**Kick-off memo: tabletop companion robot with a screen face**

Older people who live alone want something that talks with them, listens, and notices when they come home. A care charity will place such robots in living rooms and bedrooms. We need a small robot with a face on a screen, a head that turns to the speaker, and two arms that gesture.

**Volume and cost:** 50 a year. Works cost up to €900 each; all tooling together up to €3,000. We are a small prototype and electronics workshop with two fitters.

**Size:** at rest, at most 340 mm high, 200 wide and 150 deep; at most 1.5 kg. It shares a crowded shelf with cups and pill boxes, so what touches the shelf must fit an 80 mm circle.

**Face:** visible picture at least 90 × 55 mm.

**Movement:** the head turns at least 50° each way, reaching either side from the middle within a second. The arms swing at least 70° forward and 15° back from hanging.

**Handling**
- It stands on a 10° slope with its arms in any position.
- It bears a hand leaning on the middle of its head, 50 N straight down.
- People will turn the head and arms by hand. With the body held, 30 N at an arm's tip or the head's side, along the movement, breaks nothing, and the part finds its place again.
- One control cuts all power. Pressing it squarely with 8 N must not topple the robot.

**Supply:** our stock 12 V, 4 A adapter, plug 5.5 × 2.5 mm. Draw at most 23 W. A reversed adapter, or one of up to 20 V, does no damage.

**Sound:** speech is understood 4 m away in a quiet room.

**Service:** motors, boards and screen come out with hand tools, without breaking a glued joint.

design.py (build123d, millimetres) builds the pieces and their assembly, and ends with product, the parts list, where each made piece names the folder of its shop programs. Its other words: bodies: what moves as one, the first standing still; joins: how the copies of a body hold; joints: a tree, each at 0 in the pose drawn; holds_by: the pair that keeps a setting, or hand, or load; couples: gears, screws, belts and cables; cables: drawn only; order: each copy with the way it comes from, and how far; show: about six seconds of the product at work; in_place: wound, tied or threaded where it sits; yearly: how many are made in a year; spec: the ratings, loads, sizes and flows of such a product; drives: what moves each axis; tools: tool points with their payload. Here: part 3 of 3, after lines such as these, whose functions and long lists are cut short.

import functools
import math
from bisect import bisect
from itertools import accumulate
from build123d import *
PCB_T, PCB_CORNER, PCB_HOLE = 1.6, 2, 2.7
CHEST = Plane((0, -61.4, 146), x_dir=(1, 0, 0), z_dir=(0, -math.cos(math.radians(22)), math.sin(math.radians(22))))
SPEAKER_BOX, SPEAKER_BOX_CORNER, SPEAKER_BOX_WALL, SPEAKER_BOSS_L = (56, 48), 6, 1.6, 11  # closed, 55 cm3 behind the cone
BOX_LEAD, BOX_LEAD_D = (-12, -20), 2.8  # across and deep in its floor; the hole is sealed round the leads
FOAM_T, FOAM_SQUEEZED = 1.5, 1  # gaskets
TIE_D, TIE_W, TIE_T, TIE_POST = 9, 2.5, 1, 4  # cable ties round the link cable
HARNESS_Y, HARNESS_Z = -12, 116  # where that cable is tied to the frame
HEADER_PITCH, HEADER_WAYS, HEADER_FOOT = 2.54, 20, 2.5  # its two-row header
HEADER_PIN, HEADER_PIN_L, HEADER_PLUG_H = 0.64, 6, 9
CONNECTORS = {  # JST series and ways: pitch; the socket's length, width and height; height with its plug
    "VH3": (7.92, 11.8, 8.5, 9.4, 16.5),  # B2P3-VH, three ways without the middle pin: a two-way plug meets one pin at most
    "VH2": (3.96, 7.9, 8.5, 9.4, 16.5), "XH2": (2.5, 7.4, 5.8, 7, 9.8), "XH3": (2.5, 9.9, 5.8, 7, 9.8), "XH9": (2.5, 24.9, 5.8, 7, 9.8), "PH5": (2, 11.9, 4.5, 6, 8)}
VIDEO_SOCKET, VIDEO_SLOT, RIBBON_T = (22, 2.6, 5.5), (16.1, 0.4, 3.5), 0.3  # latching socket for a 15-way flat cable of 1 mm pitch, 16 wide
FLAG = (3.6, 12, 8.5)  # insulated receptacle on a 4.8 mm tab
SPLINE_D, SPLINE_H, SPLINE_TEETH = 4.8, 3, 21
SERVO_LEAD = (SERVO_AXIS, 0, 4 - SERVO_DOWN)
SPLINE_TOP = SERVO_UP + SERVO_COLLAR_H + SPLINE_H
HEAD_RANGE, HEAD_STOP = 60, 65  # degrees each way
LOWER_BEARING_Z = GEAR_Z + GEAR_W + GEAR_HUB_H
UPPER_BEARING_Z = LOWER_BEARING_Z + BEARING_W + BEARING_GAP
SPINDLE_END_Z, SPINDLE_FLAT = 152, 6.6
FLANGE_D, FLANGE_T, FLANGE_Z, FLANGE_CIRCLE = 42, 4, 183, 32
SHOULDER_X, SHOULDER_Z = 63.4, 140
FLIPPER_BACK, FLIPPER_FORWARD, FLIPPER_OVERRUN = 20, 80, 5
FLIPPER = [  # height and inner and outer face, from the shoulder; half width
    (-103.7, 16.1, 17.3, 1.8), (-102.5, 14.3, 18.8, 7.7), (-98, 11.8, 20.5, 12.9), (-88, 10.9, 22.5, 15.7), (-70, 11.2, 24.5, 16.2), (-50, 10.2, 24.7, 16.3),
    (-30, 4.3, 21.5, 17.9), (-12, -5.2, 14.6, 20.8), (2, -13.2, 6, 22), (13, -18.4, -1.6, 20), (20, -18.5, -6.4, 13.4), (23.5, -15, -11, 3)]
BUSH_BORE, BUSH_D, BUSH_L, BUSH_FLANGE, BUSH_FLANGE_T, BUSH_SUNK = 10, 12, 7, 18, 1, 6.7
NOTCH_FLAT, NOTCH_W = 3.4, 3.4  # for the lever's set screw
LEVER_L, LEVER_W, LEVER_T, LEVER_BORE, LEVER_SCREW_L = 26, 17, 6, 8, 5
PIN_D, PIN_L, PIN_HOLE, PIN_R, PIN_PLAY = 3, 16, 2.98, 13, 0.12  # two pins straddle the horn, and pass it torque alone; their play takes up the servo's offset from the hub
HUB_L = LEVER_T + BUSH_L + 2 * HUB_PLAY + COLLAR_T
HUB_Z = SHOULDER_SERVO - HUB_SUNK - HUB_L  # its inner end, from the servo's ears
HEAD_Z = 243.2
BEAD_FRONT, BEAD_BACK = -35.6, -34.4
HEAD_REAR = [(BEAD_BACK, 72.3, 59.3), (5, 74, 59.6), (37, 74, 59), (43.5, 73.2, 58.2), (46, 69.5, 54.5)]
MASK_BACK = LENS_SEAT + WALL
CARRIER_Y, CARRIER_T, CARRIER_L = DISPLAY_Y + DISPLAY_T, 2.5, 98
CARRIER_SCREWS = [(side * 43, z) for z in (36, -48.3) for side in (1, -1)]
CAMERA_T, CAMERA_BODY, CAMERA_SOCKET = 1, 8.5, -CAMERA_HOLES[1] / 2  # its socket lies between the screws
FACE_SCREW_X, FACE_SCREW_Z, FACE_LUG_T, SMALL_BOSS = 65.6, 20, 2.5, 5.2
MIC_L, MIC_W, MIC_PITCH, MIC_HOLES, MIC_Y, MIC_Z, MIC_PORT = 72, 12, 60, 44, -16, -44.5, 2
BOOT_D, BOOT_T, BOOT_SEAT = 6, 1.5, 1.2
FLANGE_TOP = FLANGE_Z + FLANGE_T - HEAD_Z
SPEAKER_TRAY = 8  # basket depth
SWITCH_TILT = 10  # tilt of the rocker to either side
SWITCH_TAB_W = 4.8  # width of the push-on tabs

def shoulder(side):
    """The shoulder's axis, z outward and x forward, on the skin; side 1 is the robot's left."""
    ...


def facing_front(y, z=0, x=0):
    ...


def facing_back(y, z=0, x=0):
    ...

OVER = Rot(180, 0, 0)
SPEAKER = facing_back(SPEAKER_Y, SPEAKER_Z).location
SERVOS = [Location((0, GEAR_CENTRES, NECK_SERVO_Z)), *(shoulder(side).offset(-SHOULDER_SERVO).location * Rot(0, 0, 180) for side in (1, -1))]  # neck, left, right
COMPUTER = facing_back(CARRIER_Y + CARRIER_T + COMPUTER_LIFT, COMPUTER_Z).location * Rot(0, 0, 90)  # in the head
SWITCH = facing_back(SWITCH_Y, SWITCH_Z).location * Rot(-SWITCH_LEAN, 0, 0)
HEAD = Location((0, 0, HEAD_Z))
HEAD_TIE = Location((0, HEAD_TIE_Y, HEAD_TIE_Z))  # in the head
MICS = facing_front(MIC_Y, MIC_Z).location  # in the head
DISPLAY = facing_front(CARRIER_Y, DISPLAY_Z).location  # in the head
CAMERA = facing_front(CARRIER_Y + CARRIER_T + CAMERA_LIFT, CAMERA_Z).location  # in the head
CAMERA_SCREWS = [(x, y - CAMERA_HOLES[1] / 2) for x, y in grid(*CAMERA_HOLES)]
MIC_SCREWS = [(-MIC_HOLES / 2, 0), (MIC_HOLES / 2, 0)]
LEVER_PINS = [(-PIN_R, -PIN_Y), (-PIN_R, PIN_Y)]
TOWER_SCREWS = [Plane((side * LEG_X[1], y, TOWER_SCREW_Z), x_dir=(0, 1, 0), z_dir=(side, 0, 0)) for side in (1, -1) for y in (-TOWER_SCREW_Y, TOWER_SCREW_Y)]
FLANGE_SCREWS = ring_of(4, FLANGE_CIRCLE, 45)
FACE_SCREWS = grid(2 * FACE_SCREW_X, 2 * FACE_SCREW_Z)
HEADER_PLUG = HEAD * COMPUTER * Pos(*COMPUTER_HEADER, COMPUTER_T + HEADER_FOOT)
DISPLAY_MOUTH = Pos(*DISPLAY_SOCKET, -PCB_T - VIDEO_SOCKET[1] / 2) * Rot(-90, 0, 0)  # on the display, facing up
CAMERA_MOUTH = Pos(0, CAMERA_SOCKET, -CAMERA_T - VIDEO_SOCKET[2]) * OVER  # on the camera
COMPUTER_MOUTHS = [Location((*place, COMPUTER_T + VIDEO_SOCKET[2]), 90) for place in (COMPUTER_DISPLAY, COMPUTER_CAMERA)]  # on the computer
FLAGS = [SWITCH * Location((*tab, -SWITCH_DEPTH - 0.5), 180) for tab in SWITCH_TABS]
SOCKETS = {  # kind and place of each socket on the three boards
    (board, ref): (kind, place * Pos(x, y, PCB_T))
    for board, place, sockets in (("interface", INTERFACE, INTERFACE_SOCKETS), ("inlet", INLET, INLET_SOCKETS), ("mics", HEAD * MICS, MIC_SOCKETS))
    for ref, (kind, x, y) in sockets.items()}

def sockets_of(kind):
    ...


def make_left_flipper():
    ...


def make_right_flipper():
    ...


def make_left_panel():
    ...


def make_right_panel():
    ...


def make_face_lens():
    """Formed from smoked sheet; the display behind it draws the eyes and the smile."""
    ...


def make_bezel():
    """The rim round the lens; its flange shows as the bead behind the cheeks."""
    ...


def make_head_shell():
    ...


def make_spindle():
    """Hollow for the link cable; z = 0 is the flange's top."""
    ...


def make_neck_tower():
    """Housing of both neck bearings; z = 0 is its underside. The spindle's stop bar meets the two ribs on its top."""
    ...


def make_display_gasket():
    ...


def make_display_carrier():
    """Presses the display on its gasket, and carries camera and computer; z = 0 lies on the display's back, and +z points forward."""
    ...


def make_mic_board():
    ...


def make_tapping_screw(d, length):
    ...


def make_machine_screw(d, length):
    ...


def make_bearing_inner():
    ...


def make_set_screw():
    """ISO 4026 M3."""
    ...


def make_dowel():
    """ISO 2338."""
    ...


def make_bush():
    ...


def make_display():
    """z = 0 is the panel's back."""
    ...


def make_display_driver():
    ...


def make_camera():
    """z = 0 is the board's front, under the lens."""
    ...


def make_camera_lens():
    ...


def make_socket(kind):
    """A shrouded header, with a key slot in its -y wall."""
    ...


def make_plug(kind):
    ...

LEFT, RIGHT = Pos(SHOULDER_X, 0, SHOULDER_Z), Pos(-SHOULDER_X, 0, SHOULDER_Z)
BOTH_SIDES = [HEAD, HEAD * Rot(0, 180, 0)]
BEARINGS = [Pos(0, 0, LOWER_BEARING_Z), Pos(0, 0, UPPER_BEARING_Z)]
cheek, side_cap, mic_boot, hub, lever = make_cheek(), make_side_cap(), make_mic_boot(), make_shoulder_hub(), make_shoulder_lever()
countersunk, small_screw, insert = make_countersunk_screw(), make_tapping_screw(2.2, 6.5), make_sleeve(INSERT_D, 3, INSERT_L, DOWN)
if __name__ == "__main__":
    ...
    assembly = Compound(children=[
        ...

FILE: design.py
        *[place * make_bearing_inner() for place in BEARINGS],  # Bearing inner ring
        Pos(0, 0, LOWER_BEARING_Z) * make_neck_tower(),  # Neck tower-1
        *[place * make_machine_screw(3, 10) for place in TOWER_SCREWS],  # Tower screw
        Pos(0, 0, FLANGE_Z + FLANGE_T) * make_spindle(),  # Spindle-1
        *[Pos(x, y, FLANGE_Z) * OVER * countersunk for x, y in FLANGE_SCREWS],  # Flange screw
        *[shoulder(side).offset(-BUSH_SUNK) * make_bush() for side in (1, -1)],  # Shoulder bush
        *[place * Pos(0, 0, HUB_Z) * hub for place in SERVOS[1:]],  # Shoulder hub
        *[place * Pos(0, 0, HUB_Z) * lever for place in SERVOS[1:]],  # Shoulder lever
        *[place * Pos(x, y, HUB_Z + LEVER_T - PIN_L) * make_dowel() for place in SERVOS[1:] for x, y in LEVER_PINS],  # Lever pin
        *[place * Location((NOTCH_FLAT + LEVER_SCREW_L, 0, HUB_Z + LEVER_T / 2), (0, 90, 0)) * make_set_screw() for place in SERVOS[1:]],  # Lever screw
        LEFT * make_left_flipper(),  # Left flipper-1
        LEFT * make_left_panel(),  # Left panel-1
        RIGHT * make_right_flipper(),  # Right flipper-1
        RIGHT * make_right_panel(),  # Right panel-1
        *[place * Pos(0, 0, HUB_Z + HUB_L) * OVER * insert for place in SERVOS[1:]],  # Flipper insert
        *[place * Pos(0, 0, HUB_Z) * OVER * make_machine_screw(3, 20) for place in SERVOS[1:]],  # Flipper screw
        HEAD * make_head_shell(),  # Head shell-1
        *[HEAD * Pos(x, y, FLANGE_TOP) * OVER * insert for x, y in FLANGE_SCREWS],  # Head insert
        *[place * side_cap for place in BOTH_SIDES],  # Side cap
        *[place * cheek for place in BOTH_SIDES],  # Cheek
        HEAD * make_bezel(),  # Bezel-1
        HEAD * make_face_lens(),  # Face lens-1
        *[HEAD * facing_back(BEAD_BACK + FACE_LUG_T, z, x).location * make_tapping_screw(2.2, 9.5) for x, z in FACE_SCREWS],  # Face screw
        HEAD * facing_front(MASK_BACK + FOAM_T).location * make_display_gasket(),  # Display gasket-1
        HEAD * DISPLAY * make_display(),  # Display-1
        HEAD * DISPLAY * make_display_driver(),  # Display driver-1
        HEAD * facing_front(CARRIER_Y).location * make_display_carrier(),  # Display carrier-1
        *[HEAD * facing_back(CARRIER_Y + CARRIER_T, z, x).location * make_tapping_screw(2.2, 8) for x, z in CARRIER_SCREWS],  # Carrier screw
        HEAD * CAMERA * make_camera(),  # Camera-1
        HEAD * CAMERA * make_camera_lens(),  # Camera lens-1
        *[HEAD * CAMERA * Pos(x, y, -CAMERA_T) * OVER * make_tapping_screw(1.7, 5) for x, y in CAMERA_SCREWS],  # Camera screw
        HEAD * MICS * make_mic_board(),  # Microphone board-1
        *[HEAD * MICS * Pos(side * MIC_PITCH / 2, 0, -BOOT_SEAT) * mic_boot for side in (1, -1)],  # Microphone boot
        *[HEAD * MICS * Pos(x, y, PCB_T) * small_screw for x, y in MIC_SCREWS],  # Microphone screw
        *[place * make_socket("PH5") for place in sockets_of("PH5")],  # Microphone socket
        *[place * make_plug("PH5") for place in sockets_of("PH5")],  # Microphone plug
    ])


# ================================================================ product
def xyz(v):
    return [round(c, 3) for c in Vector(v)]


def at(place, x=0, y=0, z=0):
    return xyz((place * Pos(x, y, z)).position)


def up(place, sign=1):
    return xyz(place.z_axis.direction * sign)


def copies(name, count, first=1):
    return [f"{name}-{k}" for k in range(first, first + count)]


def made(name, material, finish, **more):
    return {name: {"folder": name.lower().replace(" ", "_"), "material": material, "finish": finish, **more}}


def bought(name, what, material, finish, grams, **more):
    return {name: {"bought": what, "material": material, "finish": finish, "grams": grams, **more}}


def thread(male, d, pitch, z0, z1, x=0, y=0):
    return {"male": male, "d": d, "pitch": pitch, "from": [x, y, z0], "to": [x, y, z1]}


def put(names, way, travel=20):
    return {"put": [names] if isinstance(names, str) else names, "from": list(way), "travel": travel}


def fit_servo(k, way, driver):
    """Servo k, and the gear or horn on its spline."""
    out = up(SERVOS[k - 1])
    return [put([f"Servo case-{k}", f"Servo output-{k}"], way, 30), *[put(names, out, 30) for names in (copies("Servo screw", 2, 2 * k - 1), driver, f"Centre screw-{k}")]]


def plug_top(board, ref, aside=0):
    kind, place = SOCKETS[board, ref]
    return at(place, aside, 0, CONNECTORS[kind][4])


def cable(d, colour, *stations, in_head=0):
    """Stations are (point, direction); the first so many turn with the head."""
    return {"d": d, "finish": f"{colour} plastic", "through": [["head" if k < in_head else "body", list(p), xyz(Vector(way).normalized())] for k, (p, way) in enumerate(stations)]}


UPWARD, DOWNWARD, FRONT, BACK = (0, 0, 1), (0, 0, -1), (0, -1, 0), (0, 1, 0)
ORANGE, GREY, SLATE, BLACK, NYLON = "#e08a28 paint", "#b9bcc0 paint", "#2f3748 paint", "black paint", "white plastic"
SERVO = "hobby servo micro 13 g, metal gears, slip clutch, 0.18 N m"  # the clutch lies in its gear train, ahead of the output shaft and its potentiometer
LOUDSPEAKER = "full-range loudspeaker 40 x 40 x 18, 4 ohm, 3 W"
ROCKER = "rectangular rocker switch 21 x 15, cut-out 19.2 x 13, 1-pole, 6 A"
BARREL = "DC barrel socket 5.5 x 2.5, for boards, 24 V 5 A"
SINGLE_BOARD = "single-board computer 65 x 56, quad-core 1.4 GHz, wireless, 5 V 3 W"
PANEL = "LCD display module 5 inch, 800 x 480, with driver board, 3.3 V 1.2 W"
CAMERA_MODULE = "camera module 25 x 24, 5 megapixels, 3.3 V 0.3 W"
CONNECTOR_NAMES = {"Power": ("VH", 2, 10, 1), "Switch": ("VH", 3, 10, 1.2), "Link": ("XH", 9, 3, 1.1), "Servo": ("XH", 3, 3, 0.4), "Speaker": ("XH", 2, 3, 0.3), "Microphone": ("PH", 5, 2, 0.3)}  # series, ways, A, g
SOLDERED = {"Interface board-1": ["Power socket-1", "Link socket-1", *copies("Servo socket", 3), "Speaker socket-1"],
            "Inlet board-1": ["Barrel socket-1", "Barrel contacts-1", "Power socket-2", "Switch socket-1"], "Microphone board-1": ["Microphone socket-1"]}
PLUGGED = {board: [name.replace("socket", "plug") for name in names if "Barrel" not in name] for board, names in SOLDERED.items()}
FACE = ["Bezel-1", "Face lens-1", "Display gasket-1", "Display-1", "Display driver-1", "Display carrier-1", *copies("Carrier screw", 4), "Camera-1", "Camera lens-1", *copies("Camera screw", 4),
        "Computer-1", "Computer shields-1", "Computer sockets-1", "Heat sink-1", *copies("Computer screw", 4)]
SERVO_CORES = (("orange", -1), ("red", 0), ("brown", 1))  # pulse, 5 V, ground
MIC_CORES = ("red", "yellow", "green", "blue", "black")  # 3.3 V, word, clock, data, ground
LINK_D = 4  # nine cores in a soft braid
LEVER_THREAD = {"male": False, "d": 3, "pitch": 0.5, "from": [LEVER_W / 2, 0, LEVER_T / 2], "to": [LEVER_BORE / 2, 0, LEVER_T / 2]}
VIDEO_MOUTHS = [HEAD * DISPLAY * DISPLAY_MOUTH, HEAD * CAMERA * CAMERA_MOUTH, *(HEAD * COMPUTER * mouth for mouth in COMPUTER_MOUTHS)]
SIDES = (("left", 1, 2), ("right", -1, 3))  # name, side, servo

product = {
    "name": "Tabletop companion robot",
    "yearly": 50,
    "pieces": {
        **made("Front shell", "PA12", GREY), **made("Back shell", "PA12", GREY), **made("Chest plate", "PA12", ORANGE),
        **made("Left flipper", "PA12", ORANGE), **made("Right flipper", "PA12", ORANGE), **made("Left panel", "PA12", SLATE), **made("Right panel", "PA12", SLATE),
        **made("Head shell", "PA12", GREY), **made("Side cap", "PA12", ORANGE), **made("Cheek", "PA12", ORANGE), **made("Bezel", "PA12", BLACK),
        **made("Face lens", "acrylic", "#0c0c0e smoked plastic"),
        **made("Base plate", "PA12", GREY), **made("Foot ring", "rubber EPDM", "#9a9da1 rubber"), **made("Ballast", "mild steel S235", "zinc steel"),
        **made("Frame", "PA12", NYLON), **made("Speaker box", "PA12", NYLON), **made("Display carrier", "PA12", BLACK),
        **made("Speaker gasket", "foam", "black foam"), **made("Display gasket", "foam", "black foam"), **made("Microphone boot", "rubber EPDM", "black rubber"),
        **made("Drive gear", "acetal (POM)", NYLON), **made("Neck gear", "acetal (POM)", NYLON), **made("Spindle", "acetal (POM)", "black plastic"),
        **made("Neck tower", "aluminium 6061-T6", "aluminium"), **made("Shoulder hub", "aluminium 6061-T6", "aluminium"), **made("Shoulder lever", "aluminium 6061-T6", "aluminium", threads=[LEVER_THREAD]),
        **made("Interface board", "FR4", "green plastic"), **made("Inlet board", "FR4", "green plastic"), **made("Microphone board", "FR4", "green plastic"),

        **{name: {"bought": standard} for name, standard in {
            "Shell screw": "TAPPING 2.9x16", "Frame screw": "TAPPING 2.9x19", "Speaker screw": "TAPPING 2.9x9.5", "Box screw": "TAPPING 2.9x9.5", "Servo screw": "TAPPING 2x8", "Face screw": "TAPPING 2.2x9.5",
            "Inlet screw": "TAPPING 2.2x6.5", "Interface screw": "TAPPING 2.2x6.5", "Carrier screw": "TAPPING 2.2x8", "Microphone screw": "TAPPING 2.2x6.5", "Camera screw": "TAPPING 1.7x5",
            "Flange screw": "ISO10642 M3x8", "Centre screw": "ISO7045 M2x4", "Flipper screw": "ISO7045 M3x20", "Lever screw": "ISO4026 M3x5",  # these turn with a joint, and have a nylon locking patch
            "Base screw": "ISO10642 M3x8", "Tower screw": "ISO7045 M3x10", "Computer screw": "TAPPING 2.2x6.5", "Head insert": "INSERT M3x4", "Flipper insert": "INSERT M3x4", "Lever pin": "ISO2338 3x16",
            "Bearing outer ring": "BEARING 6802", "Bearing inner ring": "BEARING 6802"}.items()},
        **bought("Circlip", "shaft circlip DIN 471 15 x 1, groove 14.3 x 1.1", "spring steel", "blackened steel", 0.7, flexible=True),
        **bought("Shoulder bush", "flanged plain bush 10 x 12 x 7, flange 18, plastic", "PA6", "dark grey plastic", 0.6),
        **bought("Cable tie", "cable tie 2.5 x 100, nylon, 80 N", "PA6", "black plastic", 0.3, flexible=True),
        **bought("Servo case", SERVO, "PA6", "black plastic", 12.7),
        **bought("Servo output", SERVO, "brass", "brass", 0.7, threads=[thread(False, 2, 0.4, SPLINE_TOP, SPLINE_TOP - SPLINE_H - 1)]),
        **bought("Servo horn", "servo horn, one arm, 18 long, 21-tooth spline 4.8", "acetal (POM)", NYLON, 0.4),
        **bought("Speaker basket", LOUDSPEAKER, "zinc steel", "zinc steel", 27), **bought("Speaker magnet", LOUDSPEAKER, "hard ferrite", "black ferrite", 16),
        **bought("Speaker cone", LOUDSPEAKER, "paper", "black paper", 0.8, flexible=True), **bought("Speaker terminals", LOUDSPEAKER, "tinned brass on fibre board", "tin", 0.38),
        **bought("Switch housing", ROCKER, "PA6", "black plastic", 2.8), **bought("Switch rocker", ROCKER, "PA6", "black plastic", 0.9),
        **bought("Barrel socket", BARREL, "PBT", "black plastic", 1.23), **bought("Barrel contacts", BARREL, "brass, nickel-plated", "nickel", 0.55),
        **bought("Computer", SINGLE_BOARD, "FR4", "green plastic", 15), **bought("Computer shields", SINGLE_BOARD, "steel", "nickel", 8),
        **bought("Computer sockets", SINGLE_BOARD, "PA6", "black plastic", 6),
        **bought("Heat sink", "heat sink 14 x 14 x 7, self-adhesive", "aluminium", "aluminium", 2),
        **bought("Header plug", "crimp plug housing 2 x 20 ways, pitch 2.54, keyed, 3 A", "PA6", "black plastic", 3),
        **bought("Switch receptacle", "insulated flag receptacle for a 4.8 x 0.8 tab, 10 A", "PA6", "red plastic", 0.6),
        **bought("Display", PANEL, "glass", "#15161a plastic", 80), **bought("Display driver", PANEL, "FR4", "blue plastic", 15),
        **bought("Camera", CAMERA_MODULE, "FR4", "green plastic", 2.4), **bought("Camera lens", CAMERA_MODULE, "PC", "black plastic", 0.8),
        **{name: piece for use, (series, ways, amps, grams) in CONNECTOR_NAMES.items() for half, what in (("socket", "board header"), ("plug", "crimp plug"))
           for name, piece in bought(f"{use} {half}", f"JST {series} {what}, {ways} ways, {amps} A", "PA6", NYLON, grams).items()},
    },
    "bodies": {
        "body": ["Frame-1"],
        "head": ["Head shell-1", *copies("Side cap", 2), *copies("Cheek", 2), *FACE, "Header plug-1", *copies("Face screw", 4), *copies("Head insert", 4), *copies("Flange screw", 4), "Cable tie-2",
                 "Microphone board-1", *copies("Microphone boot", 2), *copies("Microphone screw", 2), "Microphone socket-1", "Microphone plug-1",
                 "Spindle-1", *copies("Bearing inner ring", 2), "Neck gear-1", "Circlip-1"],
        "neck drive": ["Drive gear-1", "Servo output-1", "Centre screw-1"],
        **{f"{name} flipper": [f"{name.title()} flipper-1", f"{name.title()} panel-1", *copies("Lever pin", 2, 2 * k - 3), f"Servo output-{k}", f"Centre screw-{k}",
                               *(f"{part}-{k - 1}" for part in ("Shoulder hub", "Flipper insert", "Flipper screw", "Shoulder lever", "Lever screw", "Servo horn"))] for name, _, k in SIDES},
        "rocker": ["Switch rocker-1"],
    },
    "joins": [
        ["Face lens-1", "Bezel-1", "glue"],
        ["Foot ring-1", "Base plate-1", "glue"], ["Display gasket-1", "Bezel-1", "glue"], ["Heat sink-1", "Computer shields-1", "glue"],  # self-adhesive
        ["Computer shields-1", "Computer-1", "solder"], ["Computer sockets-1", "Computer-1", "solder"], ["Display driver-1", "Display-1", "glue"], ["Camera lens-1", "Camera-1", "glue"],  # as sold
        ["Switch housing-1", "Back shell-1", "snap"], ["Circlip-1", "Spindle-1", "snap"],
        ["Chest plate-1", "Front shell-1", "snap"],
        *[[cap, "Head shell-1", "snap"] for cap in copies("Side cap", 2)],  # on ramps, so that they can be prised off
        *[[f"{name.title()} panel-1", f"{name.title()} flipper-1", "glue"] for name, _, _ in SIDES],
        *[[ring, "Neck tower-1", "press"] for ring in copies("Bearing outer ring", 2)], ["Neck gear-1", "Spindle-1", "press"],
        *[[bush, "Front shell-1", "glue"] for bush in copies("Shoulder bush", 2)],
        *[[pin, f"Shoulder lever-{k - 1}", "press"] for _, _, k in SIDES for pin in copies("Lever pin", 2, 2 * k - 3)],
        *[[insert, host, "press"] for insert, host in zip(copies("Head insert", 4) + copies("Flipper insert", 2), ["Head shell-1"] * 4 + ["Left flipper-1", "Right flipper-1"])],  # knurled, and melted in
        ["Cable tie-1", "Frame-1", "tie"], ["Cable tie-2", "Head shell-1", "tie"],
        *[[socket, board, "solder"] for board, sockets in SOLDERED.items() for socket in sockets if socket != "Barrel contacts-1"],
        # All plugs hold by their contacts' springs and their own catches, and come off by hand
        ["Header plug-1", "Computer sockets-1", "press"],
        *[[flag, "Switch housing-1", "press"] for flag in copies("Switch receptacle", 2)],
        *[[plug, plug.replace("plug", "socket"), "press"] for plugs in PLUGGED.values() for plug in plugs],
    ],
    "joints": [
        {"name": "head turn", "type": "hinge", "on": "body", "moves": "head", "at": [0, 0, UPPER_BEARING_Z], "axis": [0, 0, 1], "range": [-HEAD_RANGE, HEAD_RANGE]},
        {"name": "neck servo", "type": "hinge", "on": "body", "moves": "neck drive", "at": at(SERVOS[0], z=SPLINE_TOP), "axis": [0, 0, 1]},
        *[{"name": f"{name} shoulder", "type": "hinge", "on": "body", "moves": f"{name} flipper", "at": xyz(shoulder(side).origin), "axis": xyz(shoulder(side).z_dir * -side),
           "range": [-FLIPPER_BACK, FLIPPER_FORWARD]} for name, side, _ in SIDES],
        {"name": "power switch", "type": "hinge", "on": "body", "moves": "rocker", "at": at(SWITCH, z=1), "axis": xyz(SWITCH.y_axis.direction), "range": [0, 2 * SWITCH_TILT], "holds_by": ["Switch housing-1", "Switch rocker-1"]},
    ],
    "couples": [{"follows": "neck servo", "drive": "head turn", "ratio": -1, "between": ["Drive gear-1", "Neck gear-1"]}],
    # Each servo stalls at 0.18 N m. Its potentiometer turns with the link, so a link that a hand has turned comes back.
    "drives": [{"joint": joint, "by": [f"Servo case-{k}", f"Servo output-{k}"], "rated": 0.06, "peak": peak, "speed": speed, "brake": False}
               for k, joint, peak, speed in ((1, "head turn", 0.17, 90), (2, "left shoulder", 0.18, 120), (3, "right shoulder", 0.18, 120))],
    "tools": [{"on": f"{name.title()} flipper-1", "at": [side * (SHOULDER_X + FLIPPER[0][2]), 0, SHOULDER_Z + FLIPPER[0][0]], "payload_kg": 0} for name, side, _ in SIDES],
    # Supply: an outside 12 V, 4 A adapter, through the barrel socket, a self-resetting fuse (holds 2 A, trips at 4) and a MOSFET that blocks a reversed supply on the inlet board, and the rocker switch, which stops everything.
    #   The switch's lead has a three-way plug and the supply lead a two-way plug at each end, so that the two can't be swapped.
    #   5.1 V logic, from the first converter (3 A): 0.9 A for computer, display and camera by the link cable, and 1.25 A on the amplifier's peaks.
    #   5 V servo rail, from the second (3 A): 2.4 A with all three stalled. It is off until the microcontroller enables it, and falls on a trip or a lost watchdog.
    #   3.3 V: 0.02 A from the interface board's regulator for its microcontroller, and 0.5 A from the computer for display, camera and microphones.
    # Neck, left and right servo, each with its own potentiometer and driver: pulses from the microcontroller, by J3, J4 and J5 and their three-core leads, cut to length and crimped to XH plugs.
    #   Each has a shunt of its own; one that is held for half a second loses its pulses, and goes limp.
    #   The microcontroller starts them one after another, the neck's first, and mutes the amplifier while they draw over 1.2 A together.
    # Loudspeaker: class D amplifier, by J6.
    # Display and camera: the computer's sockets, by two 15-way flat cables that stay in the head. Microphones: five cores to the computer's header.
    # Link, from that header to J2: 5 V and ground twice, the serial pair and I2S. It is threaded through the spindle before its contacts are pushed into the XH plug.
    "cables": [
        *[cable(1.6, colour, (plug_top("inlet", "J2", x), UPWARD), ((x - 13, 25, 51.5), FRONT), ((x - 14, 14, 46), (0, -1, -0.5)), ((x - 16, -3, 42.5), FRONT), ((x - 16, -9.5, 49), UPWARD),
                (plug_top("interface", "J1", x), BACK)) for colour, x in (("red", -2), ("black", 2))],
        *[cable(1.6, "red", (plug_top("inlet", "J3", math.copysign(CONNECTORS["VH3"][0] / 2, x)), UPWARD), ((24, 30 - x / 2, 58 - x / 2), (1, 0, 0.4)), ((36 + x / 2, 29, 74), UPWARD), ((36 + x / 2, 36, 82), BACK), ((36 + x / 2, 43, 74), DOWNWARD),
                ((20, 41 - x / 2, 64), (-1, 0, 0)), (at(flag, 0, SWITCH_TAB_W / 2 + 1.2 - FLAG[1], -FLAG[2] / 2), xyz(flag.y_axis.direction))) for x, flag in zip((-2, 2), FLAGS)],
        cable(LINK_D, "grey", (at(HEADER_PLUG, 15, 0, HEADER_PLUG_H), BACK), (at(HEAD, -17, 10, -8), DOWNWARD), (at(HEAD * HEAD_TIE, 0, -2), DOWNWARD), ((0, 0, FLANGE_Z), DOWNWARD),
              ((0, 0, SPINDLE_END_Z), DOWNWARD), ((0, HARNESS_Y, HARNESS_Z + TIE_POST), DOWNWARD), ((0, HARNESS_Y, HARNESS_Z - 2 * TIE_POST), DOWNWARD), ((6, -18, 72), DOWNWARD),
              (plug_top("interface", "J2"), BACK), in_head=4),
        *[cable(1.1, colour, (at(SERVOS[0] * Pos(SERVO_LEAD), 0, 1.2 * n), (1, 0, 0)), ((13 + 1.2 * n, 17, 127), FRONT), ((9 + 1.2 * n, 11, 116), DOWNWARD),
                ((5 + 1.2 * n, -3, 104), (-0.5, -0.3, -1)), (plug_top("interface", "J3", 2.5 * n), BACK)) for colour, n in SERVO_CORES],
        *[cable(1.1, colour, (at(SERVOS[k - 1] * Pos(SERVO_LEAD), 0, 1.2 * n), BACK), ((side * 15 + 1.2 * n, 13, 118), DOWNWARD), ((side * 17 + 1.2 * n, -3, 103), DOWNWARD),
                (plug_top("interface", ref, 2.5 * n), BACK)) for (_, side, k), ref in zip(SIDES, ("J4", "J5")) for colour, n in SERVO_CORES],
        *[cable(1.1, colour, (at(SPEAKER, 3 * side, -17, -SPEAKER_TRAY - 1.5), FRONT), (at(SPEAKER, BOX_LEAD[0] + 0.6 * side, -SPEAKER_BOX[1] / 2 + SPEAKER_BOX_WALL, BOX_LEAD[1]), DOWNWARD),
                (at(SPEAKER, BOX_LEAD[0] + 0.6 * side, -SPEAKER_BOX[1] / 2, BOX_LEAD[1]), DOWNWARD), ((6 - side, 25, 50), (0, -1, -0.6)), ((14 - side, 10, 43), FRONT),
                ((24 - side, -6, 69), UPWARD), (plug_top("interface", "J6", -1.25 * side), BACK)) for colour, side in (("red", -1), ("black", 1))],
        cable(RIBBON_T, "white", (at(VIDEO_MOUTHS[0], z=-VIDEO_SLOT[2]), UPWARD), (at(VIDEO_MOUTHS[0], z=3), UPWARD), (at(HEAD, 0, -28, 18), UPWARD), (at(HEAD, 0, -28, 28), UPWARD), (at(HEAD, 0, -20, 34), BACK),
              (at(HEAD, 0, -11, 29), DOWNWARD), (at(VIDEO_MOUTHS[2], z=1), FRONT), (at(VIDEO_MOUTHS[2], z=-VIDEO_SLOT[2]), FRONT), in_head=8),
        cable(RIBBON_T, "white", (at(VIDEO_MOUTHS[1], z=-VIDEO_SLOT[2]), BACK), (at(VIDEO_MOUTHS[1], z=3), BACK), (at(HEAD, 8, 14, 11), DOWNWARD),
              (at(VIDEO_MOUTHS[3], z=3), FRONT), (at(VIDEO_MOUTHS[3], z=-VIDEO_SLOT[2]), FRONT), in_head=5),
        *[cable(0.8, colour, (plug_top("mics", "J1", 2 * n), FRONT), (at(HEAD, -12, -30 - n / 2, -43 + 0.8 * n), (-1, 0, 0)), (at(HEAD, -36 - n, -24, -36), (0, 1, 1)), (at(HEAD, -31, -5, -16 + HEADER_PITCH * n), (1, 0, 0)),
                (at(HEADER_PLUG, HEADER_PITCH * n - 12, 0, HEADER_PLUG_H), FRONT), in_head=5) for n, colour in enumerate(MIC_CORES, -2)],
    ],
    "order": [
        {"put": ["Frame-1"]},
        put("Ballast-1", DOWNWARD), put(copies("Frame screw", 4), DOWNWARD, 30), put("Base plate-1", DOWNWARD), put(copies("Base screw", 2), DOWNWARD),
        *fit_servo(1, BACK, "Drive gear-1"),
        *[step for _, _, k in SIDES for step in fit_servo(k, up(SERVOS[k - 1]), f"Servo horn-{k - 1}")],
        *[{"group": board[:-2].lower(), "steps": [{"put": [board]}, put(SOLDERED[board], way)]} for board, way in zip(SOLDERED, (FRONT, UPWARD, FRONT))],
        put("@inlet board", UPWARD, 30), put(copies("Inlet screw", 2), UPWARD), put(PLUGGED["Inlet board-1"], UPWARD),
        {"group": "speaker", "steps": [
            {"put": ["Speaker box-1"]}, put("Speaker gasket-1", BACK), put(["Speaker basket-1", "Speaker magnet-1", "Speaker cone-1", "Speaker terminals-1"], BACK, 30), put(copies("Speaker screw", 4), BACK)]},
        put("@speaker", BACK, 30), put(copies("Box screw", 2), FRONT, 50),
        put("@interface board", FRONT, 50), put(copies("Interface screw", 4), FRONT), put([plug for plug in PLUGGED["Interface board-1"] if plug != "Link plug-1"], FRONT),
        {"group": "tower", "steps": [
            {"put": ["Neck tower-1"]}, put(["Bearing outer ring-2", "Bearing inner ring-2"], UPWARD), put(["Bearing outer ring-1", "Bearing inner ring-1"], DOWNWARD)]},
        {"group": "neck", "steps": [  # on the bench, each piece straight down the axis
            {"put": ["Head shell-1"]}, put(copies("Head insert", 4), DOWNWARD), put("Spindle-1", DOWNWARD), put(copies("Flange screw", 4), DOWNWARD),
            put("@tower", DOWNWARD, 40), put("Neck gear-1", DOWNWARD), put("Circlip-1", DOWNWARD)]},
        put("@neck", FRONT, 60), put(copies("Tower screw", 2), (1, 0, 0)), put(copies("Tower screw", 2, 3), (-1, 0, 0)),  # the whole head comes off again by these four screws
        put(copies("Microphone boot", 2), FRONT, 30), put("@microphone board", FRONT, 30), put(copies("Microphone screw", 2), FRONT, 30), put(["Microphone plug-1", "Link plug-1"], FRONT, 30),
        {"put": copies("Cable tie", 2), "in_place": "tied"},
        {"group": "face", "steps": [
            {"put": ["Bezel-1"]}, put("Face lens-1", FRONT), put("Display gasket-1", BACK), put(["Display-1", "Display driver-1"], BACK), put("Display carrier-1", BACK),
            put(copies("Carrier screw", 4), BACK), put(["Camera-1", "Camera lens-1"], BACK), put(copies("Camera screw", 4), BACK),
            put(["Computer-1", "Computer shields-1", "Computer sockets-1"], BACK), put(copies("Computer screw", 4), BACK), put("Heat sink-1", BACK)]},
        put("@face", FRONT, 40), put(copies("Cheek", 2), FRONT, 30), put(copies("Face screw", 4), BACK),
        {"put": ["Header plug-1"], "path": [[0, 15, 0], [-70, 0, 0]]},  # on the link cable already; it is pushed home through a side window
        put("Side cap-1", (1, 0, 0), 30), put("Side cap-2", (-1, 0, 0), 30),
        *[group for name, side, k in SIDES for group in (
            {"group": f"{name} arm", "steps": [{"put": [f"{name.title()} flipper-1"]}, put(f"{name.title()} panel-1", (-side, 0, 0)),
                                               *[put(f"{part}-{k - 1}", up(SERVOS[k - 1], -1), 30) for part in ("Flipper insert", "Shoulder hub", "Flipper screw")]]},
            {"group": f"{name} lever", "steps": [{"put": [f"Shoulder lever-{k - 1}"]}, put(copies("Lever pin", 2, 2 * k - 3), up(SERVOS[k - 1]))]})],
        {"group": "front", "steps": [
            {"put": ["Front shell-1"]}, put("Chest plate-1", xyz(CHEST.z_dir), 25),
            *[step for name, _, k in SIDES for step in (
                put(f"Shoulder bush-{k - 1}", up(SERVOS[k - 1])), put(f"@{name} arm", up(SERVOS[k - 1]), 30),
                {"put": [f"@{name} lever"], "path": [up(SERVOS[k - 1], -15), [0, 70, 0]]}, put(f"Lever screw-{k - 1}", BACK, 40))]]},
        put("@front", FRONT, 100),  # with both flippers hanging, and both horns pointing to the front
        {"group": "back", "steps": [{"put": ["Back shell-1"]}, put(["Switch housing-1", "Switch rocker-1"], up(SWITCH), 35), put(copies("Switch receptacle", 2), up(SWITCH, -1))]},
        put("@back", BACK, 60), put(copies("Shell screw", 4), BACK, 50), put("Foot ring-1", DOWNWARD),
    ],
    "show": [
        {"move": {"power switch": 2 * SWITCH_TILT}, "seconds": 0.3},
        {"move": {"head turn": -45}, "seconds": 0.8},
        {"move": {"head turn": 35}, "seconds": 1.1},
        {"move": {"head turn": 25, "left shoulder": 78}, "seconds": 0.8},
        {"move": {"left shoulder": 45}, "seconds": 0.4},
        {"move": {"left shoulder": 78}, "seconds": 0.4},
        {"move": {"head turn": 10, "left shoulder": 20, "right shoulder": 70}, "seconds": 0.8},
        {"move": {"head turn": -10, "left shoulder": 60, "right shoulder": -15}, "seconds": 0.9},
        {"move": {"head turn": 0, "left shoulder": 0, "right shoulder": 0}, "seconds": 0.8},
    ],
    "spec": {"size": [176, 144, 305], "grams": 1100, "volts": 12, "watts": 23,
             "loads": [{"on": "Head shell-1", "newtons": 50, "way": [0, 0, -1], "at": [0, 0, HEAD_Z + HEAD_REAR[0][2]]}]},  # a hand that leans on the head
}
